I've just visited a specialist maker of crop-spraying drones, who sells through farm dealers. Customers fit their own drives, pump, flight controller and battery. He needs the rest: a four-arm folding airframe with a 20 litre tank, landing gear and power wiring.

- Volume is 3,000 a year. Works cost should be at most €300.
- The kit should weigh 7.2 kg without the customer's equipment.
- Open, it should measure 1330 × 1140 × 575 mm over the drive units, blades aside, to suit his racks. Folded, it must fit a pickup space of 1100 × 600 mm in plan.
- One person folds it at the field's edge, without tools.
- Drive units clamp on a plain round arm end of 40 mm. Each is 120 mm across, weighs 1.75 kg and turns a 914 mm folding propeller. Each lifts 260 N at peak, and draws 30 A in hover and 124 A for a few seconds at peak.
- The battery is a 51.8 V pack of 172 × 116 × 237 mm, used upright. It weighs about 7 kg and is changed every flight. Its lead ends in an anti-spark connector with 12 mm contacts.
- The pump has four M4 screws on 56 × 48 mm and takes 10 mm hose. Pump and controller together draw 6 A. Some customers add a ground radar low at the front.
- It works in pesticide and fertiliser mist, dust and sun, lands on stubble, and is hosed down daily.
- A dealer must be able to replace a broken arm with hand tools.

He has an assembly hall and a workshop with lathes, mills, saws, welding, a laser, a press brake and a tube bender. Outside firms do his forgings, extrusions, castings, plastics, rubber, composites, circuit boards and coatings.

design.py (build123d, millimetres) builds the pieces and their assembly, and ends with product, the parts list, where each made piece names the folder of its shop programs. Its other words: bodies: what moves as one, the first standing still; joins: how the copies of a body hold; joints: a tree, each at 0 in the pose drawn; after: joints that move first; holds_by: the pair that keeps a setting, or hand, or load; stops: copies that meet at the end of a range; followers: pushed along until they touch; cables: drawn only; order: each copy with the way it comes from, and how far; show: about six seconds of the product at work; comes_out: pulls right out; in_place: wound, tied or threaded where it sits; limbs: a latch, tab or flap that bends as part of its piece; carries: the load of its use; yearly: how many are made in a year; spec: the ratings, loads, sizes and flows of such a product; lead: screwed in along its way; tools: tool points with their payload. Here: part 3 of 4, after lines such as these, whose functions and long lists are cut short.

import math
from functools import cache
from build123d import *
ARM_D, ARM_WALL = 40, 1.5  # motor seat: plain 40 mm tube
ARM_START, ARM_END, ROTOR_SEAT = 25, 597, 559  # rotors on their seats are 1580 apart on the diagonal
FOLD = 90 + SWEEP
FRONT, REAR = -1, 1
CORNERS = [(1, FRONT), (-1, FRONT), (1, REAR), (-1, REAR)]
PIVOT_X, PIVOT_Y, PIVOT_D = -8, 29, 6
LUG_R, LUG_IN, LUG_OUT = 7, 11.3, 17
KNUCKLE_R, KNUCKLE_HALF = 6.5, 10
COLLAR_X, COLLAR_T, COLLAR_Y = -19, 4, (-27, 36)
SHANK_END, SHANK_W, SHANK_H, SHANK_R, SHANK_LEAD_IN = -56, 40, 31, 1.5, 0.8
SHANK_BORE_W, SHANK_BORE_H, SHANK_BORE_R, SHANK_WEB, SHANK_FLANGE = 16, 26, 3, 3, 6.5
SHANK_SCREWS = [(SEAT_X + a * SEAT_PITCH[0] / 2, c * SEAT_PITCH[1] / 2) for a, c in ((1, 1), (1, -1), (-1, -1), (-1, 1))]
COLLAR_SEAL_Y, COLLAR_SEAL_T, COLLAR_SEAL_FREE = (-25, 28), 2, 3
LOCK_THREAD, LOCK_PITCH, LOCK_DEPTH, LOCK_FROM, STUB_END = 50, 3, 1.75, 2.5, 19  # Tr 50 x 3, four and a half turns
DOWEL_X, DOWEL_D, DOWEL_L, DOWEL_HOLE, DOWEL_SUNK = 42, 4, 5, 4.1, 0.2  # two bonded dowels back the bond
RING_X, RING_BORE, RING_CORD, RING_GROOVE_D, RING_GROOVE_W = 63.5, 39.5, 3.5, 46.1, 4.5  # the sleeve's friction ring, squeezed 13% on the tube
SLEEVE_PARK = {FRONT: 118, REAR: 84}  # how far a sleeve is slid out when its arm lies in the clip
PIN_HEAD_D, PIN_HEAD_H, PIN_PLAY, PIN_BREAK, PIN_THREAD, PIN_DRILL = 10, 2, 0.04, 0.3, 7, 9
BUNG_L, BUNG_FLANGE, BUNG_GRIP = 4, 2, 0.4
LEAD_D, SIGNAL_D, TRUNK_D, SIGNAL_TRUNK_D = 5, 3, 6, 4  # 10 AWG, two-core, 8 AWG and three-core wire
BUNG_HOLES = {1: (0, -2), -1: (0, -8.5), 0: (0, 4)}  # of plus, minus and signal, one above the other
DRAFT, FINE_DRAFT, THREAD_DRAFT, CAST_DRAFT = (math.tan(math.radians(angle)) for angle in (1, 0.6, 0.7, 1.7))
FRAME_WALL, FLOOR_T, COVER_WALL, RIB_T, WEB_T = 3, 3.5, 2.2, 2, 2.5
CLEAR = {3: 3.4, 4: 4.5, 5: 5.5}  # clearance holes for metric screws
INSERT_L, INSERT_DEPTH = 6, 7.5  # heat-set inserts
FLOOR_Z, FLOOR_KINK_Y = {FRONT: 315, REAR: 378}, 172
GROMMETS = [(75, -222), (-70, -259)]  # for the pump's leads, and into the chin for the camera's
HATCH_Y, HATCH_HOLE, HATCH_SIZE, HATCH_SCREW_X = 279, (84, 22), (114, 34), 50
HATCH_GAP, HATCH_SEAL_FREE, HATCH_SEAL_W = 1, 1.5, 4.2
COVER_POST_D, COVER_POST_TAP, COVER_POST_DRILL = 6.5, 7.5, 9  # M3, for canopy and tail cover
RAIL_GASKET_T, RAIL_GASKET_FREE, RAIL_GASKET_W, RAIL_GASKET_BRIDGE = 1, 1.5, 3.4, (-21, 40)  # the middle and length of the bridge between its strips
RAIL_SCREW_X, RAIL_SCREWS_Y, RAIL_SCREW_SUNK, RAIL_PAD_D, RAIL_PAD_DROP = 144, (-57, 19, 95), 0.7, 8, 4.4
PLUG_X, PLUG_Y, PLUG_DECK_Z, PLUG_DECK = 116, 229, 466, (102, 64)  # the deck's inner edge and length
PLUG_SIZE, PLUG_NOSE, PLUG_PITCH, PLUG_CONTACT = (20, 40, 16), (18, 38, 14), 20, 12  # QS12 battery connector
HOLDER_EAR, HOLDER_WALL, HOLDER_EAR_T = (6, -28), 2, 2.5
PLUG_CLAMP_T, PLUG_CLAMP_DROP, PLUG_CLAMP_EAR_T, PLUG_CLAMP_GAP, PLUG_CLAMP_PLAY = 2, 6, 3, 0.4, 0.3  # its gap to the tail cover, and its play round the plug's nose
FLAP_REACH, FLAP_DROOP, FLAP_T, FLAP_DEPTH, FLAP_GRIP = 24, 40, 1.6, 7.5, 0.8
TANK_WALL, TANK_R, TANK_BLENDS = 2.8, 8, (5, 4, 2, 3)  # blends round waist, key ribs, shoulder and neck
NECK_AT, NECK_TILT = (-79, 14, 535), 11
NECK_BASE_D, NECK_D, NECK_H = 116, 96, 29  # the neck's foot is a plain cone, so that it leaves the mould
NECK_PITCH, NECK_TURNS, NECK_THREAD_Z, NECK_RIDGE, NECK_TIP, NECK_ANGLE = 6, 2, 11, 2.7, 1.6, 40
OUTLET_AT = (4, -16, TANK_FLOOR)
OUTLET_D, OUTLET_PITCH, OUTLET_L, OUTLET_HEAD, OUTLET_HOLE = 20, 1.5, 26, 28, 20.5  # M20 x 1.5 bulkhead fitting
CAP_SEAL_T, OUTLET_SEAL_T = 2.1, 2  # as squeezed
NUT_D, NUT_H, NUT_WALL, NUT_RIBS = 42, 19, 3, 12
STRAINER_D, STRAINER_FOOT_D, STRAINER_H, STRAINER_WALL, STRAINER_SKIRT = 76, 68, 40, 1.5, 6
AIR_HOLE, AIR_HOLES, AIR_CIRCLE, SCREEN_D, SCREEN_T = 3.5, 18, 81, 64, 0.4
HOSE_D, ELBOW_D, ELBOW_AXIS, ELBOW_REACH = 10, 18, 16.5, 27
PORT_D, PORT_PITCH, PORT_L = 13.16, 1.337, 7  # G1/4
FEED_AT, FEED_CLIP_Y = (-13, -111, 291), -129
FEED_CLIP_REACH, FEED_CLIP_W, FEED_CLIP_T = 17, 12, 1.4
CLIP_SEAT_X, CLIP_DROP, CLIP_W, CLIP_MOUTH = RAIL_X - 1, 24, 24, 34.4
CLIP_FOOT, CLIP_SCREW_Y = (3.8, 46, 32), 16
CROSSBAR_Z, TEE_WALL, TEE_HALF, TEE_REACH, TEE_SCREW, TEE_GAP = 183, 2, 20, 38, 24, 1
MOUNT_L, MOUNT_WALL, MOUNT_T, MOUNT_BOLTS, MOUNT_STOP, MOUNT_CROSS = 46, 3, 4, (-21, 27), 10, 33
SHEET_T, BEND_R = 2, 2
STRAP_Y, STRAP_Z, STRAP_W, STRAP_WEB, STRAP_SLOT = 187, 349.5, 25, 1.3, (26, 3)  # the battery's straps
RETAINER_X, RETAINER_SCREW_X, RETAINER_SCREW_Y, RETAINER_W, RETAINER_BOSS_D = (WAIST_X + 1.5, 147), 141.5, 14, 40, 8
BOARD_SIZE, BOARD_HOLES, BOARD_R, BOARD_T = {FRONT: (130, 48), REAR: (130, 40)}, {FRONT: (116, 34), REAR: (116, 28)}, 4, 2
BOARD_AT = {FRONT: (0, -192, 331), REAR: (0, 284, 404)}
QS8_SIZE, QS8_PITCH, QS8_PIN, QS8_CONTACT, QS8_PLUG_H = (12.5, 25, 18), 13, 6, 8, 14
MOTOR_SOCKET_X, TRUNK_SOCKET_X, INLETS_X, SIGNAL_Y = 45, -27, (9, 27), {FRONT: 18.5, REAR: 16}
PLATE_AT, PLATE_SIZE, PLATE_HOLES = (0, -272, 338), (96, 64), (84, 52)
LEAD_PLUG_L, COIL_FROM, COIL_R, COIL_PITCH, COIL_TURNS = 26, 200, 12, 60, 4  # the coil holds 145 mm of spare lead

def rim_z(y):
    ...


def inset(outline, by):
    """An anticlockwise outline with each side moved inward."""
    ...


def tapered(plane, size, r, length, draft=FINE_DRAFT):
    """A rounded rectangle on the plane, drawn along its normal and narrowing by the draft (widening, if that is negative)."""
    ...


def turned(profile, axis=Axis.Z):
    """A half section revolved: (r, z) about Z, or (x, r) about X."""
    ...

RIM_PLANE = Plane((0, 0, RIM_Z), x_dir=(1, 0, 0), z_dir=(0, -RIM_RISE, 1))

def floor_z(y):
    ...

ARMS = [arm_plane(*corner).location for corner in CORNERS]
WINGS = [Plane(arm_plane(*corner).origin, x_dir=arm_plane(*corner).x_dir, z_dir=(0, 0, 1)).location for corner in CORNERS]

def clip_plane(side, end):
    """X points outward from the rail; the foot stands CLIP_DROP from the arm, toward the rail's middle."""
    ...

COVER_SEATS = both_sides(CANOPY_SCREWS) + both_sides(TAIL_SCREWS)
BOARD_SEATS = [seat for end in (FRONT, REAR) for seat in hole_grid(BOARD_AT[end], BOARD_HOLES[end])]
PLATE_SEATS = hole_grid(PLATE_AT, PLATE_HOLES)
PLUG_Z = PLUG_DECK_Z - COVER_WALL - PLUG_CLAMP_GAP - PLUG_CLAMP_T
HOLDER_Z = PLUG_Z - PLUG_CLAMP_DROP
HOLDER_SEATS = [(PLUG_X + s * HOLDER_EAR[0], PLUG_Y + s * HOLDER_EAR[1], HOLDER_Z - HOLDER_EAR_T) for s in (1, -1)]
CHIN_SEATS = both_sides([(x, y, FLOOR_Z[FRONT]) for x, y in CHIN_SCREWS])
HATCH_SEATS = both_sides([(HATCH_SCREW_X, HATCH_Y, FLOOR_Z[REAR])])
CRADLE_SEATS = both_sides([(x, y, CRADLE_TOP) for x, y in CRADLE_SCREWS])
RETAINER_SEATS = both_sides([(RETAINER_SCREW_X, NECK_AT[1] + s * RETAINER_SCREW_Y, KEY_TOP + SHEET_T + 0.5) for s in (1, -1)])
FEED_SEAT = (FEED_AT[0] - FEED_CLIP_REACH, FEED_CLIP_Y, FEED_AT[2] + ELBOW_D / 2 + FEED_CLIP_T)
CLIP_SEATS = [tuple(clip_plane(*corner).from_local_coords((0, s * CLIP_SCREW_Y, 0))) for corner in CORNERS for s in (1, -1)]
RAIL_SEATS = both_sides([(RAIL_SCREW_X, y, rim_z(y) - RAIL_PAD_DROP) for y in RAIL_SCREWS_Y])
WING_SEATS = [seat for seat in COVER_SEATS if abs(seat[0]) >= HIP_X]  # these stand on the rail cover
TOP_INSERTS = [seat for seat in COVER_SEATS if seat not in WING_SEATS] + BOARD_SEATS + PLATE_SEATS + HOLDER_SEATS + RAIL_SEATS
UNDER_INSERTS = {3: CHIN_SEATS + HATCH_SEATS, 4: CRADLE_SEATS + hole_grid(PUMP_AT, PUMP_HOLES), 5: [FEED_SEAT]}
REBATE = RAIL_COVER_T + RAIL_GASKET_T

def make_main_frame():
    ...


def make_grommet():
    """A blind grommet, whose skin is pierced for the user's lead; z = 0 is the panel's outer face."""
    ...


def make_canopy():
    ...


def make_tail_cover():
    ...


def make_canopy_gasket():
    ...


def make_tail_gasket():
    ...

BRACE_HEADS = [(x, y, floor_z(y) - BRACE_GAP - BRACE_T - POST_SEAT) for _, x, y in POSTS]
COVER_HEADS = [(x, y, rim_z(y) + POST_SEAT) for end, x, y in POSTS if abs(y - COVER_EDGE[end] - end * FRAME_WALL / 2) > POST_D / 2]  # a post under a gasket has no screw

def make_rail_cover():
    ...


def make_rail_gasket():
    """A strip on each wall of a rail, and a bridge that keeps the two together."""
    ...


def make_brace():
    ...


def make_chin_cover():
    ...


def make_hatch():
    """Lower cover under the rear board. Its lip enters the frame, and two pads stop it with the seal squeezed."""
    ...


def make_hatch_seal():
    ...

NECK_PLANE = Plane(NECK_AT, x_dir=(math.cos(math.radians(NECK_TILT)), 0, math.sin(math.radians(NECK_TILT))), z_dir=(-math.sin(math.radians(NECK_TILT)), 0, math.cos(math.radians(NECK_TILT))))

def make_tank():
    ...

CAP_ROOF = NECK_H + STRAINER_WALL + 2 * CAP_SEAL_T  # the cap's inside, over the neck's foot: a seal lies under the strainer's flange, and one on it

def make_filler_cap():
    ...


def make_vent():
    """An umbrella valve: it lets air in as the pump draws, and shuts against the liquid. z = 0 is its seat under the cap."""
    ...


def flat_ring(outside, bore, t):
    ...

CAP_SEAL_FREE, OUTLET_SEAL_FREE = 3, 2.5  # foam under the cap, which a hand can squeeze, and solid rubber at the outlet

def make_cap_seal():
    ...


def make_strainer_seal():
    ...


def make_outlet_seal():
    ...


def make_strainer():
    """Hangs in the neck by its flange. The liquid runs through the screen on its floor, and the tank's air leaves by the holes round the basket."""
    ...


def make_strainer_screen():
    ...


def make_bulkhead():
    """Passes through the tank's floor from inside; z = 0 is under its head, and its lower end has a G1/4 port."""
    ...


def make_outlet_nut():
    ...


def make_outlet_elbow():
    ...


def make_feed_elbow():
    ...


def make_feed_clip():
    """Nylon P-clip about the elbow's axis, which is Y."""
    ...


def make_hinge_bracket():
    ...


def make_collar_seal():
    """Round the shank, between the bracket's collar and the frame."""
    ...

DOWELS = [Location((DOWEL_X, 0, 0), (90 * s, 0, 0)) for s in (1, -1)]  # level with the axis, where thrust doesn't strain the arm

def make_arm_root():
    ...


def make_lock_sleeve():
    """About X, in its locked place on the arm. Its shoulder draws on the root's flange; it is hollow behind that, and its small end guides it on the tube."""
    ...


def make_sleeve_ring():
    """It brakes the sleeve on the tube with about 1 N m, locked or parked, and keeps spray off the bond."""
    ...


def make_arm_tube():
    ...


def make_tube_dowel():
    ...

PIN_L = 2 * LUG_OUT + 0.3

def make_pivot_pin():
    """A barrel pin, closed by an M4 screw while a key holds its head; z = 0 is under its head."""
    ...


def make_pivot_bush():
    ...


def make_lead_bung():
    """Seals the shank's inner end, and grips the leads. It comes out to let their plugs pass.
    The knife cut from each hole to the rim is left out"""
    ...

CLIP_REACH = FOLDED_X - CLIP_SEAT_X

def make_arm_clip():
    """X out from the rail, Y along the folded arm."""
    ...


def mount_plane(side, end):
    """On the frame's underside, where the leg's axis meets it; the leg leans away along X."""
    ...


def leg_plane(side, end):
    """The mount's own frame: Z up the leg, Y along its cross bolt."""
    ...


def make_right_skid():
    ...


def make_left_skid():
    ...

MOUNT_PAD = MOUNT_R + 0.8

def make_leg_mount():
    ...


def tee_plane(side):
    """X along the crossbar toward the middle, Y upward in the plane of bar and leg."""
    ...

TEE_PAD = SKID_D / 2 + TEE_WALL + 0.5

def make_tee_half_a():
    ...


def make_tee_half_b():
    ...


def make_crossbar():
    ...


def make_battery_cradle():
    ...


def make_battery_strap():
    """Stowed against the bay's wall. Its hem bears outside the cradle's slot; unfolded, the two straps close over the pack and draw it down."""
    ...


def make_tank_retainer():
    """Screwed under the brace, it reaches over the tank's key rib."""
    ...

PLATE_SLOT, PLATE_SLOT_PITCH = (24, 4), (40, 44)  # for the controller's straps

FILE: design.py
def make_controller_plate():
    with BuildPart() as plate:
        with BuildSketch():
            RectangleRounded(*PLATE_SIZE, 6)
            with GridLocations(*PLATE_HOLES, 2, 2):
                Circle(CLEAR[3] / 2, mode=Mode.SUBTRACT)
            with GridLocations(*PLATE_SLOT_PITCH, 2, 2):
                RectangleRounded(*PLATE_SLOT, 1.5, mode=Mode.SUBTRACT)
        extrude(amount=SHEET_T)
    return plate.part


# ---- Electrics ----

SOCKETS_X = {FRONT: (MOTOR_SOCKET_X, -MOTOR_SOCKET_X, TRUNK_SOCKET_X), REAR: (MOTOR_SOCKET_X, -MOTOR_SOCKET_X, TRUNK_SOCKET_X, *INLETS_X)}
SOCKET_HOLE = QS8_PIN + 0.3


def power_board(end):
    """The bare board, with the holes of its heavy connections."""
    with BuildPart() as board:
        with BuildSketch():
            RectangleRounded(*BOARD_SIZE[end], BOARD_R)
            with GridLocations(*BOARD_HOLES[end], 2, 2):
                Circle(1.6, mode=Mode.SUBTRACT)
            with Locations(*[(x, 0) for x in SOCKETS_X[end]]), GridLocations(0, QS8_PITCH, 1, 2):
                Circle(SOCKET_HOLE / 2, mode=Mode.SUBTRACT)
        extrude(amount=BOARD_T)
    return board.part


def make_front_board():
    return power_board(FRONT)


def make_rear_board():
    return power_board(REAR)


def qs8_outline(less=0):
    """A two-pole connector with 8 mm contacts: a rectangle with two corners cut off as its key."""
    w, l = QS8_SIZE[0] / 2, QS8_SIZE[1] / 2
    return inset([(-w, -l + 3), (-w + 3, -l), (w - 3, -l), (w, -l + 3), (w, l), (-w, l)], less)


def make_power_socket():
    """Stands on the board at z = 0."""
    with BuildPart() as socket:
        with BuildSketch():
            Polygon(*qs8_outline(), align=None)
        extrude(amount=QS8_SIZE[2])
        with BuildSketch(Plane.XY.offset(QS8_SIZE[2])):
            Polygon(*qs8_outline(1), align=None)
        extrude(amount=-12, mode=Mode.SUBTRACT)
        with GridLocations(0, QS8_PITCH, 1, 2):
            Cylinder(QS8_PIN / 2, BOARD_T + 2, align=(Align.CENTER, Align.CENTER, Align.MAX))
    return socket.part


def make_power_plug():
    """z = 0 is the socket's rim; the leads leave its top."""
    with BuildPart() as plug:
        with BuildSketch():
            Polygon(*qs8_outline(), align=None)
        extrude(amount=QS8_PLUG_H)
        with BuildSketch():
            Polygon(*qs8_outline(0.98), align=None)
        extrude(amount=-11.5)
    return plug.part


def make_arm_plug():
    """Ends an arm's leads, for the user's speed controller; they enter at z = 0."""
    with BuildPart() as plug:
        with BuildSketch():
            Polygon(*qs8_outline(), align=None)
        extrude(amount=LEAD_PLUG_L)
        with Locations((0, 0, LEAD_PLUG_L)):
            with GridLocations(0, QS8_PITCH, 1, 2):
                Hole(QS8_CONTACT / 2, 12)
            with GridLocations(6, 0, 2, 1):
                Hole(0.5, 6)
    return plug.part


def make_battery_plug():
    """z = 0 is the shoulder that lies under the clamp."""
    with BuildPart() as plug:
        with BuildSketch():
            RectangleRounded(*PLUG_SIZE[:2], 3)
        extrude(amount=-PLUG_SIZE[2])
        with BuildSketch():
            RectangleRounded(*PLUG_NOSE[:2], 3)
        extrude(amount=PLUG_NOSE[2])
        with BuildSketch(Plane.XY.offset(PLUG_NOSE[2])):
            RectangleRounded(PLUG_NOSE[0] - 3, PLUG_NOSE[1] - 3, 1.5)
            with GridLocations(0, PLUG_PITCH, 1, 2):
                Circle(PLUG_CONTACT / 2, mode=Mode.SUBTRACT)
        extrude(amount=-10, mode=Mode.SUBTRACT)
    return plug.part


HOLDER_DEPTH = PLUG_SIZE[2] - PLUG_CLAMP_DROP
HOLDER_EAR_W, HOLDER_ROOM = 10, (PLUG_SIZE[0] + 0.6, PLUG_SIZE[1] + 0.6)


def make_plug_holder():
    """A cup on two bosses of the frame, which takes the push on the battery plug; the lead's board plugs pass through its floor."""
    (w, l), ear = HOLDER_ROOM, Vector(HOLDER_EAR)
    with BuildPart() as holder:
        add(tapered(Plane.XY, (w + 2 * HOLDER_WALL, l + 2 * HOLDER_WALL), 3 + HOLDER_WALL, -HOLDER_DEPTH - HOLDER_WALL, DRAFT))
        with BuildSketch():
            SlotCenterPoint((0, 0), ear, HOLDER_EAR_W)
        extrude(amount=-HOLDER_EAR_T)
        add(tapered(Plane.XY, (w, l), 3, -HOLDER_DEPTH, DRAFT), mode=Mode.SUBTRACT)
        add(tapered(Plane.XY.offset(-HOLDER_DEPTH), (w - 5, l - 6), 2, -HOLDER_WALL, DRAFT), mode=Mode.SUBTRACT)
        with Locations(ear, -ear):
            Hole(CLEAR[3] / 2)
    return holder.part


def make_plug_clamp():
    """Screwed down with the holder, it grips the battery plug's shoulder, and takes the pull when the pack is unplugged. z = 0 is the holder's rim."""
    (w, l), ear = HOLDER_ROOM, Vector(HOLDER_EAR)
    with BuildPart() as clamp:
        add(tapered(Plane.XY, (w + 2 * HOLDER_WALL, l + 2 * HOLDER_WALL), 3 + HOLDER_WALL, PLUG_CLAMP_DROP + PLUG_CLAMP_T, DRAFT))
        with BuildSketch():
            SlotCenterPoint((0, 0), ear, HOLDER_EAR_W)
        extrude(amount=PLUG_CLAMP_EAR_T, taper=1)
        add(tapered(Plane.XY, (w, l), 3, PLUG_CLAMP_DROP, DRAFT), mode=Mode.SUBTRACT)
        add(tapered(Plane.XY.offset(PLUG_CLAMP_DROP + PLUG_CLAMP_T), [side + PLUG_CLAMP_PLAY for side in PLUG_NOSE[:2]], 3, -PLUG_CLAMP_T, -DRAFT), mode=Mode.SUBTRACT)
        with Locations(ear, -ear):
            Hole(CLEAR[3] / 2)
    return clamp.part


def flap_cup(inside):
    """The cup of the plug's cover, hanging open from its strap; its hollow is smaller than the plug, and grips it."""
    w, l = PLUG_NOSE[0] + 2 * FLAP_T, PLUG_NOSE[1] + 2 * FLAP_T
    seat = Plane(Location((FLAP_REACH, 0, 0), (0, FLAP_DROOP, 0)) * Pos(w / 2, 0, 0))
    if inside:
        return tapered(seat.offset(FLAP_T), [side - FLAP_GRIP for side in PLUG_NOSE[:2]], 3, FLAP_DEPTH, -DRAFT)
    return tapered(seat, (w, l), 3 + FLAP_T, FLAP_DEPTH + FLAP_T, -DRAFT)


def make_plug_cover():
    """A rubber cap on a strap; its loop grips the battery plug on the deck, at z = 0."""
    with BuildPart() as cover:
        with BuildSketch():
            RectangleRounded(PLUG_NOSE[0] + 6, PLUG_NOSE[1] + 6, 6)
            Rectangle(FLAP_REACH + 1.5, PLUG_NOSE[1] - 8, align=(Align.MIN, Align.CENTER))
            RectangleRounded(PLUG_NOSE[0] - FLAP_GRIP, PLUG_NOSE[1] - FLAP_GRIP, 3, mode=Mode.SUBTRACT)
        extrude(amount=FLAP_T)
        add(flap_cup(False))
        add(flap_cup(True), mode=Mode.SUBTRACT)
    return cover.part


# ---- Fasteners ----

def screw(d, length, head_d, head_h, key, button=False):
    """Hexagon socket screw; the shank points to -z from the face under the head."""
    with BuildPart() as body:
        crown = (0.3 * head_d, head_h) if button else (head_d / 2 - 0.1 * d, head_h)
        shoulder = [(head_d / 2, 0.15 * head_h), (0.44 * head_d, 0.6 * head_h)] if button else [(head_d / 2, 0.9 * head_h)]
        add(turned([(0, -length), (0.38 * d, -length), (d / 2, 0.12 * d - length), (d / 2, 0), (head_d / 2, 0), *shoulder, crown, (0, head_h)]))
        with BuildSketch(Plane.XY.offset(head_h)):
            RegularPolygon(key / 2, 6, major_radius=False)
        extrude(amount=-0.55 * head_h, mode=Mode.SUBTRACT)
    return body.part


def cap_screw(d, length):
    return screw(d, length, {3: 5.5, 4: 7, 5: 8.5}[d], d, {3: 2.5, 4: 3, 5: 4}[d])  # ISO 4762


def button_screw(d, length):
    return screw(d, length, 1.9 * d, 0.55 * d, {3: 2, 4: 2.5, 5: 3}[d], button=True)  # ISO 7380


def sunk_screw(d, length):
    """ISO 10642; z = 0 is the head's top."""
    with BuildPart() as body:
        add(turned([(0, -length), (0.4 * d, -length), (d / 2, 0.1 * d - length), (d / 2, -0.62 * d), (1.12 * d, 0), (0, 0)]))
        with BuildSketch():
            RegularPolygon(d / 3, 6, major_radius=False)
        extrude(amount=-0.4 * d, mode=Mode.SUBTRACT)
    return body.part


def lock_nut(d):
    """ISO 10511."""
    flats, hexagon, height = {4: (7, 3.2, 5), 5: (8, 4.7, 6.2)}[d]
    with BuildPart() as nut:
        with BuildSketch():
            RegularPolygon(flats / 2, 6, major_radius=False)
        extrude(amount=hexagon)
        with Locations((0, 0, hexagon)):
            Cone(0.47 * flats, 0.4 * flats, height - hexagon, align=(Align.CENTER, Align.CENTER, Align.MIN))
        Hole(d / 2)
    return nut.part


def washer(d):
    return flat_ring(*{4: (9, 4.3, 0.8), 5: (10, 5.3, 1)}[d])  # ISO 7089


def insert(d):
    with BuildPart() as body:
        Cylinder((d + 1) / 2, INSERT_L, align=(Align.CENTER, Align.CENTER, Align.MAX))
        Hole(d / 2)
    return body.part


# ---- Places ----

FLIP = Rot(180, 0, 0)
ALONG_X = Rot(0, 90, 0)
CLIPS = [clip_plane(*corner).location for corner in CORNERS]
LEGS = [leg_plane(*corner).location for corner in CORNERS]
TEES = [tee_plane(side).location for side in (1, -1)]
PINS = [Pos((arm * Pos(PIVOT_X, PIVOT_Y)).position) * Pos(0, 0, LUG_OUT + 0.05) for arm in ARMS]
MOUNT_HOLES = [mount_plane(*corner).location * Pos(x, 0) for corner in CORNERS for x in MOUNT_BOLTS]
CLIP_HOLES = [clip * Pos(0, s * CLIP_SCREW_Y) * ALONG_X for clip in CLIPS for s in (1, -1)]
CROSS_BOLTS = [leg * Location((0, 0, -MOUNT_CROSS), (90 * s, 0, 0)) for leg, s in zip(LEGS, (1, -1, -1, 1))]
TEE_BOLTS = [tee * Pos(TEE_SCREW, 0) * turn for tee, turn in zip(TEES, (FLIP, Rot()))]
SOCKETS = [Pos(BOARD_AT[end]) * Pos(x, 0, BOARD_T) for end in (FRONT, REAR) for x in SOCKETS_X[end]]
BULKHEAD = Pos(OUTLET_AT) * Pos(0, 0, TANK_WALL + OUTLET_SEAL_T)
OUTLET_ELBOW = BULKHEAD * Location((0, 0, -OUTLET_L - ELBOW_AXIS), (0, 0, -95))

FEED_ELBOW = Pos(FEED_AT) * Rot(0, 0, -90) * FLIP
LEAD_END = ARM_END - LEAD_PLUG_L
ARM_PLUG_DROP = math.sqrt((ARM_D / 2 - ARM_WALL) ** 2 - (QS8_SIZE[1] / 2) ** 2) - QS8_SIZE[0] / 2  # it lies in the tube's mouth
PLUG = Pos(PLUG_X, PLUG_Y, PLUG_Z)
STRAINER = NECK_PLANE.location * Pos(0, 0, NECK_H + CAP_SEAL_T)


if __name__ == "__main__":
    bracket, root, sleeve, tube, clip, mount = make_hinge_bracket(), make_arm_root(), make_lock_sleeve(), make_arm_tube(), make_arm_clip(), make_leg_mount()
    pin, bush, bung, socket, plug, arm_plug = make_pivot_pin(), make_pivot_bush(), make_lead_bung(), make_power_socket(), make_power_plug(), make_arm_plug()
    tee_a, tee_b, rail_gasket, retainer, strap = make_tee_half_a(), make_tee_half_b(), make_rail_gasket(), make_tank_retainer(), make_battery_strap()
    m3_insert, m4_insert, m4_washer, m5_washer, m4_nut, m5_nut = insert(3), insert(4), washer(4), washer(5), lock_nut(4), lock_nut(5)
    collar_seal, ring, dowel, grommet = make_collar_seal(), make_sleeve_ring(), make_tube_dowel(), make_grommet()
    m3x8, m3x12, m3x10_sunk, m4x10 = cap_screw(3, 8), cap_screw(3, 12), sunk_screw(3, 10), cap_screw(4, 10)
    m5x16, m5x25, m5x30, m5x40 = cap_screw(5, 16), cap_screw(5, 25), cap_screw(5, 30), cap_screw(5, 40)
    m3x8_button, m4x6_button, m4x8_button, m4x35_button, m4x40_button = button_screw(3, 8), button_screw(4, 6), button_screw(4, 8), button_screw(4, 35), button_screw(4, 40)
    assembly = Compound(children=[
        Location() * make_main_frame(),  # Main frame-1
        Location() * make_canopy(),  # Canopy-1
        Location() * make_tail_cover(),  # Tail cover-1
        Location() * make_chin_cover(),  # Chin cover-1
        Pos(0, HATCH_Y, FLOOR_Z[REAR] - HATCH_GAP) * make_hatch(),  # Hatch-1
        Pos(0, HATCH_Y, FLOOR_Z[REAR] - HATCH_GAP) * make_hatch_seal(),  # Hatch seal-1
        Location() * make_canopy_gasket(),  # Canopy gasket-1
        Location() * make_tail_gasket(),  # Tail gasket-1
        Location() * make_rail_cover(),  # Rail cover-1
        *[Pos(0, 0, -REBATE) * RIM_PLANE.location * turn * rail_gasket for turn in (Pos(), Location((0, 0, RAIL_GASKET_FREE), (0, 180, 0)))],  # Rail gasket
        *[Pos(x, y, rim_z(y) - RAIL_SCREW_SUNK) * m3x10_sunk for x, y, _ in RAIL_SEATS],  # Rail screw
        *[Pos(x, y, FLOOR_Z[FRONT]) * FLIP * grommet for x, y in GROMMETS],  # Grommet
        *[Pos(seat) * m3_insert for seat in TOP_INSERTS],  # Insert M3
        *[Pos(seat) * FLIP * m3_insert for seat in UNDER_INSERTS[3]],  # Insert M3
        *[Pos(seat) * FLIP * m4_insert for seat in UNDER_INSERTS[4]],  # Insert M4
        *[place * m4_insert for place in CLIP_HOLES],  # Insert M4
        Pos(FEED_SEAT) * FLIP * insert(5),  # Insert M5-1
        *[Pos(x, y, z + COVER_WALL) * m3x8 for x, y, z in COVER_SEATS],  # Cover screw
        *[Pos(x, y, z - COVER_WALL) * FLIP * m3x8 for x, y, z in CHIN_SEATS],  # Cover screw
        *[Pos(x, y, z - HATCH_GAP - COVER_WALL) * FLIP * m3x8_button for x, y, z in HATCH_SEATS],  # Hatch screw
        *[arm * bracket for arm in ARMS],  # Hinge bracket
        *[wing * bung for wing in WINGS],  # Lead bung
        *[arm * Plane.YZ.offset(COLLAR_X - COLLAR_SEAL_FREE).location * collar_seal for arm in ARMS],  # Collar seal
        Location() * make_brace(),  # Brace-1
        *[Pos(head) * FLIP * m5x30 for head in BRACE_HEADS[:8]],  # Bracket screw
        *[Pos(head) * m5x30 for head in COVER_HEADS[:6]],  # Bracket screw
        *[Pos(head) * FLIP * m5x40 for head in BRACE_HEADS[8:]],  # Long bracket screw
        *[Pos(head) * m5x25 for head in COVER_HEADS[6:]],  # Short bracket screw
        *[arm * root for arm in ARMS],  # Arm root
        *[arm * Pos(ARM_START, 0) * ALONG_X * tube for arm in ARMS],  # Arm tube
        *[arm * place * Pos(0, 0, ARM_D / 2 - DOWEL_SUNK) * dowel for arm in ARMS for place in DOWELS],  # Tube dowel
        *[arm * sleeve for arm in ARMS],  # Lock sleeve
        *[arm * Pos(RING_X, 0) * ALONG_X * ring for arm in ARMS],  # Sleeve ring
        *[arm * Pos(PIVOT_X, PIVOT_Y) * turn * Pos(0, 0, KNUCKLE_HALF + 0.03) * bush for arm in ARMS for turn in (Rot(), FLIP)],  # Pivot bush
        *[place * pin for place in PINS],  # Pivot pin
        *[place * Pos(0, 0, -PIN_L) * FLIP * m4_washer for place in PINS],  # Pivot washer
        *[place * Pos(0, 0, -PIN_L - 0.8) * FLIP * m4x6_button for place in PINS],  # Pivot screw
        *[place * clip for place in CLIPS],  # Arm clip
        *[place * Pos(0, 0, CLIP_FOOT[0] + 0.02) * m4x10 for place in CLIP_HOLES],  # Clip screw
        Location() * make_right_skid(),  # Right skid-1
        Location() * make_left_skid(),  # Left skid-1
        Plane((0, *tuple(TEES[0].position)[1:]), x_dir=(1, 0, 0), z_dir=tee_plane(1).z_dir).location * make_crossbar(),  # Crossbar-1
        *[tee * tee_a for tee in TEES],  # Tee half A
        *[tee * tee_b for tee in TEES],  # Tee half B
        *[leg * mount for leg in LEGS],  # Leg mount
        *[place * Pos(0, 0, TEE_PAD) * m4x35_button for place in TEE_BOLTS],  # Tee screw
        *[place * Pos(0, 0, MOUNT_PAD + 0.04) * m4x40_button for place in CROSS_BOLTS],  # Leg screw
        *[place * FLIP * Pos(0, 0, TEE_PAD) * m4_nut for place in TEE_BOLTS],  # Leg nut
        *[place * FLIP * Pos(0, 0, MOUNT_PAD + 0.04) * m4_nut for place in CROSS_BOLTS],  # Leg nut
        *[place * Pos(0, 0, FLOOR_T) * m5_washer for place in MOUNT_HOLES],  # Mount washer
        *[place * Pos(0, 0, FLOOR_T + 1) * m5x16 for place in MOUNT_HOLES],  # Mount screw
        *[place * Pos(0, 0, -MOUNT_T) * FLIP * m5_nut for place in MOUNT_HOLES],  # Mount nut
        Location() * make_tank(),  # Tank-1
        STRAINER * make_strainer(),  # Strainer-1
        STRAINER * Pos(0, 0, STRAINER_WALL - STRAINER_H) * make_strainer_screen(),  # Strainer screen-1
        STRAINER * Pos(0, 0, -CAP_SEAL_FREE) * make_strainer_seal(),  # Strainer seal-1
        NECK_PLANE.location * Pos(0, 0, CAP_ROOF - CAP_SEAL_FREE) * make_cap_seal(),  # Cap seal-1
        NECK_PLANE.location * make_filler_cap(),  # Filler cap-1
        NECK_PLANE.location * Pos(0, 0, CAP_ROOF) * make_vent(),  # Vent-1
        BULKHEAD * make_bulkhead(),  # Bulkhead fitting-1
        BULKHEAD * Pos(0, 0, -OUTLET_SEAL_FREE) * make_outlet_seal(),  # Outlet seal-1
        Pos(OUTLET_AT) * Pos(0, 0, -NUT_H - 0.04) * make_outlet_nut(),  # Outlet nut-1
        OUTLET_ELBOW * make_outlet_elbow(),  # Outlet elbow-1
        FEED_ELBOW * make_feed_elbow(),  # Feed elbow-1
        Pos(FEED_AT[0], FEED_CLIP_Y, FEED_AT[2]) * Rot(0, 0, 180) * make_feed_clip(),  # Feed clip-1
        *[Pos(side * RETAINER_SCREW_X, NECK_AT[1], RETAINER_SEATS[0][2] - SHEET_T) * Rot(0, 0, 90 - side * 90) * retainer for side in (1, -1)],  # Tank retainer
        Location() * make_battery_cradle(),  # Battery cradle-1
        *[Pos(0, STRAP_Y) * Rot(0, 0, turn) * strap for turn in (0, 180)],  # Battery strap
        *[Pos(x, y, z - SHEET_T) * FLIP * m4x8_button for x, y, z in CRADLE_SEATS + RETAINER_SEATS],  # Underside screw
        Pos(FEED_SEAT) * FLIP * Pos(0, 0, 2 * FEED_CLIP_T) * m5_washer,  # Feed washer-1
        Pos(FEED_SEAT) * FLIP * Pos(0, 0, 2 * FEED_CLIP_T + 1) * button_screw(5, 10),  # Feed screw-1
        Pos(BOARD_AT[FRONT]) * make_front_board(),  # Front board-1
        Pos(BOARD_AT[REAR]) * make_rear_board(),  # Rear board-1
        Pos(PLATE_AT) * make_controller_plate(),  # Controller plate-1
        *[Pos(x, y, z + BOARD_T) * m3x8 for x, y, z in BOARD_SEATS + PLATE_SEATS],  # Board screw
        *[place * socket for place in SOCKETS],  # Power socket
        *[place * Pos(0, 0, QS8_SIZE[2]) * plug for place in SOCKETS],  # Power plug
        *[wing * Pos(LEAD_END, 0, -ARM_PLUG_DROP) * ALONG_X * arm_plug for wing in WINGS],  # Arm plug
        PLUG * make_battery_plug(),  # Battery plug-1
        Pos(PLUG_X, PLUG_Y, HOLDER_Z) * make_plug_holder(),  # Plug holder-1
        Pos(PLUG_X, PLUG_Y, HOLDER_Z) * make_plug_clamp(),  # Plug clamp-1
        *[Pos(x, y, HOLDER_Z + PLUG_CLAMP_EAR_T) * m3x12 for x, y, _ in HOLDER_SEATS],  # Holder screw
        Pos(PLUG_X, PLUG_Y, PLUG_DECK_Z) * make_plug_cover(),  # Plug cover-1
    ])


# ---- Product ----

NAMES = ["front right", "front left", "rear right", "rear left"]
UP, DOWN = [0, 0, 1], [0, 0, -1]
BLACK, FRAME_GREY, PURPLE = "#2c2c2e plastic", "#3a3a3c plastic", "#5c4c80 paint"


def copies(name, first, last=None):
    return [f"{name}-{k}" for k in (range(first, last + 1) if last else range(1, first + 1))]


def xyz(point):
    return [round(v, 4) for v in point]


def at(place, *point):
    return xyz((place * Pos(*point)).position)


def way(place, *direction):
    return xyz((place * Pos(*direction)).position - place.position)


def put(names, direction=None, travel=30):
    return {"put": [names] if isinstance(names, str) else names, **({"from": xyz(direction), "travel": travel} if direction else {})}


def made(name, material, finish, **more):
    return {name: {"folder": name.lower().replace(" ", "_"), "material": material, "finish": finish, **more}}


def bought(name, what, **more):
    return {name: {"bought": what, **more}}


def thread(male, d, pitch, start, end):
    return {"male": male, "d": d, "pitch": pitch, "from": xyz(start), "to": xyz(end)}


def arm_steps(k):
    arm, out = ARMS[k - 1], way(ARMS[k - 1], 1, 0, 0)
    return [{"group": f"arm {k}", "steps": [
        put(f"Arm root-{k}"), put(f"Pivot bush-{2 * k - 1}", way(arm, 0, 0, 1), 12), put(f"Pivot bush-{2 * k}", way(arm, 0, 0, -1), 12), put(f"Arm tube-{k}", out, 60),
        *[put(f"Tube dowel-{n}", way(arm * place, 0, 0, 1), 10) for n, place in enumerate(DOWELS, 2 * k - 1)],
        put(f"Hinge bracket-{k}", way(arm, -1, 0, 0), 50), put(f"Collar seal-{k}", way(arm, -1, 0, 0), 45), put(f"Lead bung-{k}", way(arm, -1, 0, 0), 10),
        put(f"Pivot pin-{k}", UP, 45), put(f"Pivot washer-{k}", DOWN, 10), put(f"Pivot screw-{k}", DOWN, 15),
        {"group": f"sleeve {k}", "steps": [put(f"Lock sleeve-{k}"), {"put": [f"Sleeve ring-{k}"], "in_place": "opened"}]},
        {"put": [f"@sleeve {k}"], "path": [way(arm, STUB_END, 0, 0), way(arm, ARM_END, 0, 0)], "lead": LOCK_PITCH, "at": at(arm, 0, 0, 0)}, put(f"Arm plug-{k}", out, 40)]},
        put(f"@arm {k}", out, 90)]


def bolt_steps(screw_name, nut_name, place):
    return [put(screw_name, way(place, 0, 0, 1), 45), put(nut_name, way(place, 0, 0, -1), 10)]


def board_steps(name, first, last):
    return [{"group": name, "steps": [put(f"{name}-1"), put(copies("Power socket", first, last), UP, 10)]}, put(f"@{name}", UP, 90)]


def run(d, finish, points):
    """A cable through (body, point[, direction]); where no direction is given it heads from the last point to the next."""
    spots = [Vector(p[1]) for p in points]
    heads = [Vector(p[2]) if len(p) > 2 else (spots[k] - spots[k - 1]).normalized() + (spots[k + 1] - spots[k]).normalized() for k, p in enumerate(points)]
    return {"d": d, "finish": finish, "through": [[p[0], xyz(spot), xyz(head.normalized())] for p, spot, head in zip(points, spots, heads)]}


# The points that each lead passes inside the body, by pole (plus, minus, signal), as seen on the right side
ARM_WAYS = {
    FRONT: {1: [(62, -188.5, 393.5), (81.5, -171.5, 394), (87, -149.5, 370), (93.5, -129.5, 357.5), (107, -125, 351)],
            -1: [(67, -198.5, 404.5), (110.5, -169, 383), (97, -128.5, 368.5), (99, -121, 358), (107, -121, 347.5)],
            0: [(53.5, -176, 361), (98, -165, 378.5), (98.5, -127.5, 361.5)]},
    REAR: {1: [(57.5, 282.5, 458.5), (94.5, 268.5, 448.5), (100, 238.5, 437.5), (114, 190, 440), (103.5, 166.5, 431.5), (98, 136.5, 432), (100.5, 126, 423), (108.5, 124, 414)],
           -1: [(63, 273.5, 459.5), (95, 264.5, 438.5), (103, 252.5, 427.5), (106, 217, 425), (100, 160.5, 426), (99, 141.5, 427), (98.5, 130.5, 420), (102.5, 125.5, 412), (110, 125, 406)],
           0: [(58, 268.5, 431), (90, 264.5, 421.5), (104, 249.5, 417.5), (107.5, 182, 399), (100, 155, 415.5), (99.5, 136.5, 416.5), (108, 127.5, 416.5)]}}
TRUNK_WAYS = {
    REAR: {1: [(45, 288.5, 465), (92, 273.5, 460.5), (104.5, 238, 451.5), (104, 181, 443), (105, 154, 435), (115.5, 107, 425), (123.5, 95, 423), (133, 79.5, 421)],
           -1: [(45, 278.5, 470), (89, 268, 456), (110, 240.5, 442), (119.5, 185, 434), (105, 150.5, 427), (116, 108, 418.5), (137.5, 87.5, 417), (140.5, 78.5, 415.5)],
           0: [(10.5, 267, 435), (64, 271.5, 452), (93, 267.5, 425), (100, 224.5, 433), (104.5, 143, 433.5), (107.5, 120.5, 423.5), (125, 99.5, 424)]},
    FRONT: {1: [(133, -95, 387.5), (123, -109.5, 376.5), (98, -122.5, 373.5), (80.5, -149.5, 377.5), (46, -178.5, 391.5)],
            -1: [(144.5, -92, 386), (138, -105, 384.5), (101, -122.5, 379.5), (89, -162.5, 376), (49, -188.5, 393)],
            0: [(127.5, -100, 386), (96, -132, 377.5), (75.5, -160.5, 378), (50, -174, 379), (14, -175, 366)]}}
BATTERY_WAYS = [
    {1: [(116.5, 246, 427.5), (118, 263, 421), (113, 278.5, 428), (92, 287, 463), (49, 278.5, 472)], -1: [(120.5, 231, 419), (118, 260.5, 411), (98.5, 279.5, 433), (75.5, 276.5, 470), (31, 269.5, 469)]},
    {1: [(124, 247.5, 423.5), (122, 265, 415.5), (112, 279.5, 420.5), (82, 288.5, 461), (45, 284.5, 467.5)], -1: [(129.5, 234.5, 414.5), (117.5, 269, 406.5), (95, 285, 431), (73, 281.5, 463.5), (42.5, 277.5, 462.5)]}]
COLOURS = {1: "red rubber", -1: "black rubber", 0: "grey rubber"}
TRUNK_STRAIGHT, TRUNK_LANES = 55, {1: (133.6, 7), -1: (136.3, 12.6), 0: (134, 8)}  # along a rail: how far out, and how far under the rim
PLUG_TOP, SIGNAL_TOP = BOARD_T + QS8_SIZE[2] + QS8_PLUG_H, BOARD_T + 7


def on_board(end, x, pole):
    """Where a lead leaves its plug on a board."""
    return Vector(BOARD_AT[end]) + (Vector(x, pole * QS8_PITCH / 2, PLUG_TOP) if pole else Vector(x, -end * SIGNAL_Y[end], SIGNAL_TOP))


def in_body(side, points):
    return [("frame", (side * x, y, z)) for x, y, z in points]


def arm_lead(k, pole):
    """From a board through the bung and the fold joint to the plug in the tube. A loose coil in the tube pays out the 70 mm that the fold takes, and draws them back;
    the braided sleeve that the three leads wear through the joint is left out"""
    (side, end), wing, moving = CORNERS[k], WINGS[k], f"{NAMES[k]} arm"
    out, coil = way(wing, 1, 0, 0), []
    for quarter in range(4 * COIL_TURNS + 1):
        turn = wing * Pos(COIL_FROM + quarter * COIL_PITCH / 4, 0, 0) * Rot(90 * quarter - 120 * pole, 0, 0)
        coil.append((moving, at(turn, 0, 0, COIL_R), way(turn, COIL_PITCH, -2 * math.pi * COIL_R, 0)))
    straight = [(body, at(wing, x, *BUNG_HOLES[pole]), out) for body, x in (("frame", SHANK_END - BUNG_FLANGE), ("frame", COLLAR_X), (moving, STUB_END + 12), (moving, COIL_FROM - COIL_PITCH))]
    return run(LEAD_D if pole else SIGNAL_D, COLOURS[pole], [("frame", on_board(end, side * MOTOR_SOCKET_X, pole), UP), *in_body(side, ARM_WAYS[end][pole]), *straight, *coil,
                                                             (moving, at(wing, COIL_FROM + (COIL_TURNS + 0.7) * COIL_PITCH, pole * QS8_PITCH / 2, 0), out),
                                                             (moving, at(wing, LEAD_END, pole * QS8_PITCH / 2, -ARM_PLUG_DROP), out)])


def trunk(pole):
    """From the rear board to the front board: the pair in the left rail, the signals in the right one."""
    side, x, d = (-1, TRUNK_SOCKET_X, TRUNK_D) if pole else (1, 0, SIGNAL_TRUNK_D)
    lane, drop = TRUNK_LANES[pole]
    straight = [("frame", (side * lane, y, rim_z(y) - drop), xyz(-RIM_PLANE.y_dir)) for y in (TRUNK_STRAIGHT, -TRUNK_STRAIGHT)]
    return run(d, COLOURS[pole], [("frame", on_board(REAR, x, pole), UP), *in_body(side, TRUNK_WAYS[REAR][pole]), *straight, *in_body(side, TRUNK_WAYS[FRONT][pole]),
                                  ("frame", on_board(FRONT, x, pole), DOWN)])


def battery_lead(k, pole):
    """Two leads share each solder cup of the battery plug."""
    start = at(PLUG, (k - 0.5) * (TRUNK_D + 0.6), pole * PLUG_PITCH / 2, -PLUG_SIZE[2])
    return run(TRUNK_D, COLOURS[pole], [("frame", start, DOWN), *in_body(1, BATTERY_WAYS[k][pole]), ("frame", on_board(REAR, INLETS_X[k], pole), DOWN)])


NECK = NECK_PLANE.location
CAP_TURNS = 360 * 6
PEAK_THRUST = 260  # newtons, of each of the user's rotors
UNLOCK = {end: 360 * SLEEVE_PARK[end] / LOCK_PITCH for end in (FRONT, REAR)}
LOCKS = {f"{name} lock": UNLOCK[end] for name, (_, end) in zip(NAMES, CORNERS)}
JAWS, JAW_ROOT = [("inner", 1), ("outer", -1)], (17.8, 13)
TEE_BACK = xyz(tee_plane(1).z_dir)

product = {
    "name": "Folding spray-drone frame with a 20 litre tank",
    "yearly": 3000,
    "pieces": {
        **made("Main frame", "PA6-GF30", FRAME_GREY),
        **made("Canopy", "PC-ABS", PURPLE),
        **made("Tail cover", "PC-ABS", PURPLE),
        **made("Chin cover", "PA6-GF30", FRAME_GREY),
        **made("Hatch", "PA6-GF30", FRAME_GREY),
        **made("Hatch seal", "foam", "black rubber"),  # closed-cell EPDM
        **made("Canopy gasket", "rubber NBR", "black rubber"),  # a moulded sponge grade, which the cover's screws can squeeze
        **made("Tail gasket", "rubber NBR", "black rubber"),  # the same sponge grade
        **made("Rail cover", "aluminium A380", "#3a3a3c paint", threads=[thread(False, 3, 0.5, (x, y, z), (x, y, z - COVER_POST_TAP)) for x, y, z in WING_SEATS]),
        **made("Rail gasket", "foam", "black rubber"),  # closed-cell EPDM, self-adhesive
        **made("Brace", "aluminium 6061-T6", "#3a3a3c paint", threads=[thread(False, 4, 0.7, (x, y, z), (x, y, floor_z(y))) for x, y, z in RETAINER_SEATS]),
        **made("Hinge bracket", "aluminium A380", "black paint",
               threads=[thread(False, 5, 0.8, (x, y, s * SHANK_H / 2), (x, y, s * (SHANK_H / 2 - SHANK_FLANGE))) for x, y in SHANK_SCREWS for s in (1, -1)]),
        **made("Collar seal", "foam", "black rubber"),  # closed-cell EPDM
        **made("Arm root", "aluminium A380", "black paint"),
        **made("Lock sleeve", "aluminium 6061-T6", "#303032 anodised aluminium"),
        **made("Pivot pin", "stainless steel 420", "stainless steel", threads=[thread(False, 4, 0.7, (0, 0, -PIN_L), (0, 0, PIN_THREAD - PIN_L))]),
        **made("Lead bung", "rubber EPDM", "black rubber"),
        **made("Arm clip", "PA6-GF30", BLACK),
        **made("Right skid", "aluminium 6061-T6", "#303032 anodised aluminium"),
        **made("Left skid", "aluminium 6061-T6", "#303032 anodised aluminium"),
        **made("Crossbar", "aluminium 6061-T6", "#303032 anodised aluminium"),
        **made("Tee half A", "PA6-GF30", BLACK),
        **made("Tee half B", "PA6-GF30", BLACK),
        **made("Leg mount", "PA6-GF30", BLACK),
        **made("Tank", "HDPE", "#dcdcdc plastic"),
        **made("Filler cap", "PP", "#38383a plastic"),
        **made("Strainer", "PP", "white plastic"),
        **made("Cap seal", "foam", "black rubber"),  # closed-cell EPDM
        **made("Strainer seal", "foam", "black rubber"),  # closed-cell EPDM
        **made("Outlet nut", "PP", BLACK, threads=[thread(False, OUTLET_D, OUTLET_PITCH, (0, 0, NUT_H), (0, 0, 0))]),
        **made("Outlet seal", "rubber EPDM", "black rubber"),
        **made("Tank retainer", "aluminium 5052-H32", "black anodised aluminium"),
        **made("Battery cradle", "aluminium 5052-H32", "#303032 anodised aluminium"),
        **made("Controller plate", "aluminium 5052-H32", "black anodised aluminium"),
        **made("Front board", "FR4", "green"),
        **made("Rear board", "FR4", "green"),
        **made("Plug holder", "PA6-GF30 V0", BLACK),
        **made("Plug clamp", "PA6-GF30 V0", BLACK),
        **made("Plug cover", "rubber EPDM", "black rubber"),
        # The glass ply and the sealed ends keep the carbon off the aluminium root
        **bought("Arm tube", f"roll-wrapped carbon fibre tube 40 x 37 x {ARM_END - ARM_START}, inner ply of glass, cross-drilled, cut edges sealed with epoxy", material="carbon fibre", finish="#3c3c3e plastic", grams=163),
        **bought("Tube dowel", f"glass-epoxy rod {DOWEL_D} x {DOWEL_L}", material="FR4", finish="black plastic", grams=0.12),
        **bought("Sleeve ring", f"ORING {RING_BORE}x{RING_CORD}", material="rubber EPDM"),
        **bought("Grommet", "rubber grommet, blind, for a 20 mm hole, 20 x 15, 1.5 mm panel", material="rubber", finish="black rubber", grams=2.09, flexible=True),
        **bought("Battery strap", "two-sided hook-and-loop strap 25 x 300, one end hemmed", material="webbing", finish="black fabric", grams=6, flexible=True),
        **bought("Strainer screen", f"woven polypropylene screen disc {SCREEN_D}, 50 mesh", material="PP", finish="white plastic", grams=0.4),
        **bought("Pivot bush", "flanged plain bush 6 x 8 x 8, flange 12, plastic", material="filled pa6 with solid lubricant", finish="dark grey plastic", grams=0.35),
        **bought("Vent", "umbrella valve 17 for a 3 mm hole, opens at 5 mbar", material="rubber FKM", finish="black rubber", grams=0.4),
        **bought("Bulkhead fitting", "bulkhead fitting M20 x 1.5 with G1/4 port, PVDF, 10 bar", material="pvdf", finish="black plastic", grams=12,
                 threads=[thread(True, OUTLET_D, OUTLET_PITCH, (0, 0, -OUTLET_L), (0, 0, -3)), thread(False, PORT_D, PORT_PITCH, (0, 0, -OUTLET_L), (0, 0, PORT_L + 3 - OUTLET_L))]),
        **bought("Outlet elbow", "push-in elbow G1/4, 10 mm tube, 10 bar", material="pbt", finish="black plastic", grams=24, threads=[thread(True, PORT_D, PORT_PITCH, (0, 0, ELBOW_AXIS), (0, 0, ELBOW_AXIS + PORT_L))]),
        **bought("Feed elbow", "push-in union elbow, 10 mm tube, 10 bar", material="pbt", finish="black plastic", grams=14),
        **bought("Feed clip", "nylon P-clip 18 mm, 12 wide, M5, black", material="PA6", finish="black plastic", grams=1.78, flexible=True),
        **bought("Power socket", "QS8 board socket, 2 poles, 110 A steady, 300 A peak", material="PA6", finish="yellow plastic", grams=15),
        **bought("Power plug", "QS8 cable plug, 2 poles, 110 A steady, 300 A peak", material="PA6", finish="yellow plastic", grams=17),
        **bought("Arm plug", "QS8 cable plug, 2 poles of 110 A steady, 300 A peak, and 2 signal poles", material="PA6", finish="black plastic", grams=19),
        **bought("Battery plug", "QS12 anti-spark battery connector, 2 poles, 250 A steady, 600 A peak", material="PA6", finish="yellow plastic", grams=50),
        **bought("Insert M3", "INSERT M3x6"),
        **bought("Insert M4", "INSERT M4x6"),
        **bought("Insert M5", "INSERT M5x6"),
        **bought("Cover screw", "ISO4762 M3x8", material="stainless steel 304", finish="blackened steel"),
        # All machine screws that get no lock nut are bought with a locking patch, which their standard names leave out
        **{name: {"bought": size, "material": "stainless steel 304", "finish": finish} for name, size, finish in [
            ("Board screw", "ISO4762 M3x8", "stainless steel"), ("Hatch screw", "ISO7380 M3x8", "blackened steel"), ("Rail screw", "ISO10642 M3x10", "blackened steel"),
            ("Bracket screw", "ISO4762 M5x30", "blackened steel"), ("Long bracket screw", "ISO4762 M5x40", "blackened steel"), ("Short bracket screw", "ISO4762 M5x25", "blackened steel"),
            ("Holder screw", "ISO4762 M3x12", "stainless steel"), ("Feed screw", "ISO7380 M5x10", "blackened steel"), ("Feed washer", "ISO7089 M5", "blackened steel"),
            ("Pivot screw", "ISO7380 M4x6", "stainless steel"), ("Pivot washer", "ISO7089 M4", "stainless steel"), ("Underside screw", "ISO7380 M4x8", "blackened steel"),
            ("Clip screw", "ISO4762 M4x10", "blackened steel"), ("Tee screw", "ISO7380 M4x35", "blackened steel"), ("Leg screw", "ISO7380 M4x40", "blackened steel"),
            ("Leg nut", "ISO10511 M4", "blackened steel"), ("Mount screw", "ISO4762 M5x16", "stainless steel"), ("Mount washer", "ISO7089 M5", "stainless steel"),
            ("Mount nut", "ISO7040 M5", "stainless steel")]},
    },
    "bodies": {
        "frame": ["Main frame-1"],
        # An arm's plug hangs on its leads, and only lies in the tube's mouth until the user's drive unit is fitted
        **{f"{name} arm": [f"Arm root-{k}", f"Arm tube-{k}", f"Pivot bush-{2 * k - 1}", f"Pivot bush-{2 * k}", f"Tube dowel-{2 * k - 1}", f"Tube dowel-{2 * k}", f"Arm plug-{k}"]
           for k, name in enumerate(NAMES, 1)},
        **{f"{name} sleeve": [f"Lock sleeve-{k}", f"Sleeve ring-{k}"] for k, name in enumerate(NAMES, 1)},
        "cap": ["Filler cap-1", "Cap seal-1", "Vent-1"],
    },
    "joins": [
        # The inserts are set hot, so that the plastic flows into their knurls
        *[[name, "Main frame-1", "press"] for name in copies("Insert M3", len(TOP_INSERTS + UNDER_INSERTS[3])) + copies("Insert M4", len(UNDER_INSERTS[4] + CLIP_SEATS)) + ["Insert M5-1"]],
        *[[f"Arm tube-{k}", f"Arm root-{k}", "glue"] for k in range(1, 5)],
        *[[f"Tube dowel-{k}", f"Arm root-{(k + 1) // 2}", "glue"] for k in range(1, 9)],
        *[[f"Pivot bush-{k}", f"Arm root-{(k + 1) // 2}", "press"] for k in range(1, 9)],
        *[[f"Lead bung-{k}", f"Hinge bracket-{k}", "press"] for k in range(1, 5)],
        *[[name, "Main frame-1", "glue"] for name in [*copies("Rail gasket", 2), "Canopy gasket-1", "Tail gasket-1"]],
        *[[f"Power socket-{k}", "Front board-1" if k < 4 else "Rear board-1", "solder"] for k in range(1, 9)],
        *[[f"Power plug-{k}", f"Power socket-{k}", "press"] for k in range(1, 9)],  # plugged in, and held by their sprung contacts
        ["Vent-1", "Filler cap-1", "snap"], ["Cap seal-1", "Filler cap-1", "press"], ["Strainer seal-1", "Strainer-1", "press"], ["Strainer screen-1", "Strainer-1", "weld"],
        *[[name, "Main frame-1", "snap"] for name in copies("Grommet", 2)],
        ["Plug cover-1", "Battery plug-1", "press"], ["Feed clip-1", "Feed elbow-1", "clamp"],
    ],
    "joints": [
        # The thread locks itself, and the ring's friction secures it when it is unloaded
        *[{"name": f"{name} fold", "type": "hinge", "on": "frame", "moves": f"{name} arm", "at": at(arm, PIVOT_X, PIVOT_Y, 0), "axis": way(arm, 0, 0, 1), "range": [0, FOLD],
           "after": {f"{name} lock": LOCKS[f"{name} lock"]}, "holds_by": [f"Arm root-{k}", f"Hinge bracket-{k}"]} for k, (name, arm) in enumerate(zip(NAMES, ARMS), 1)],
        # A sleeve leaves its thread after four and a half turns; the rest of its way it is slid along the tube
        *[{"name": f"{name} lock", "type": "screw", "on": f"{name} arm", "moves": f"{name} sleeve", "at": at(arm, LOCK_FROM, 0, 0), "axis": way(arm, 1, 0, 0), "pitch": LOCK_PITCH,
           "range": [0, LOCKS[f"{name} lock"]], "comes_out": True, "holds_by": [f"Sleeve ring-{k}", f"Arm tube-{k}"]} for k, (name, arm) in enumerate(zip(NAMES, ARMS), 1)],
        # The cap leaves its thread after three and a half turns, and is then lifted off
        {"name": "filler", "type": "screw", "on": "frame", "moves": "cap", "at": list(NECK_AT), "axis": way(NECK, 0, 0, 1), "pitch": NECK_PITCH, "range": [0, CAP_TURNS], "comes_out": True},
    ],
    "stops": [{"joint": f"{name} fold", "at": angle, "between": [f"{mover}-{k}", f"{stop}-{k}"]}
              for k, name in enumerate(NAMES, 1) for angle, mover, stop in ((0, "Arm root", "Hinge bracket"), (FOLD, "Arm tube", "Arm clip"))],
    "limbs": [{"name": f"{name} {jaw} jaw", "of": f"Arm clip-{k}", "box": [[CLIP_REACH - JAW_ROOT[0] - 3.4, -CLIP_W, min(s * JAW_ROOT[1], s * 30) - CLIP_DROP], [CLIP_REACH + 30, CLIP_W, max(s * JAW_ROOT[1], s * 30) - CLIP_DROP]],
               "at": at(clip, CLIP_REACH - JAW_ROOT[0], 0, s * JAW_ROOT[1] - CLIP_DROP), "axis": way(clip, 0, -s, 0), "range": [0, 6]}
              for k, (name, clip) in enumerate(zip(NAMES, CLIPS), 1) for jaw, s in JAWS],
    "followers": [{"joint": f"{name} {jaw} jaw", "between": [f"{name} {jaw} jaw", f"Arm tube-{k}"], "toward": -1} for k, name in enumerate(NAMES, 1) for jaw, _ in JAWS],

    "tools": [{"on": f"Arm tube-{k}", "at": at(arm, ROTOR_SEAT, 0, 0), "payload_kg": 1.75} for k, arm in enumerate(ARMS, 1)],  # the user's drive units
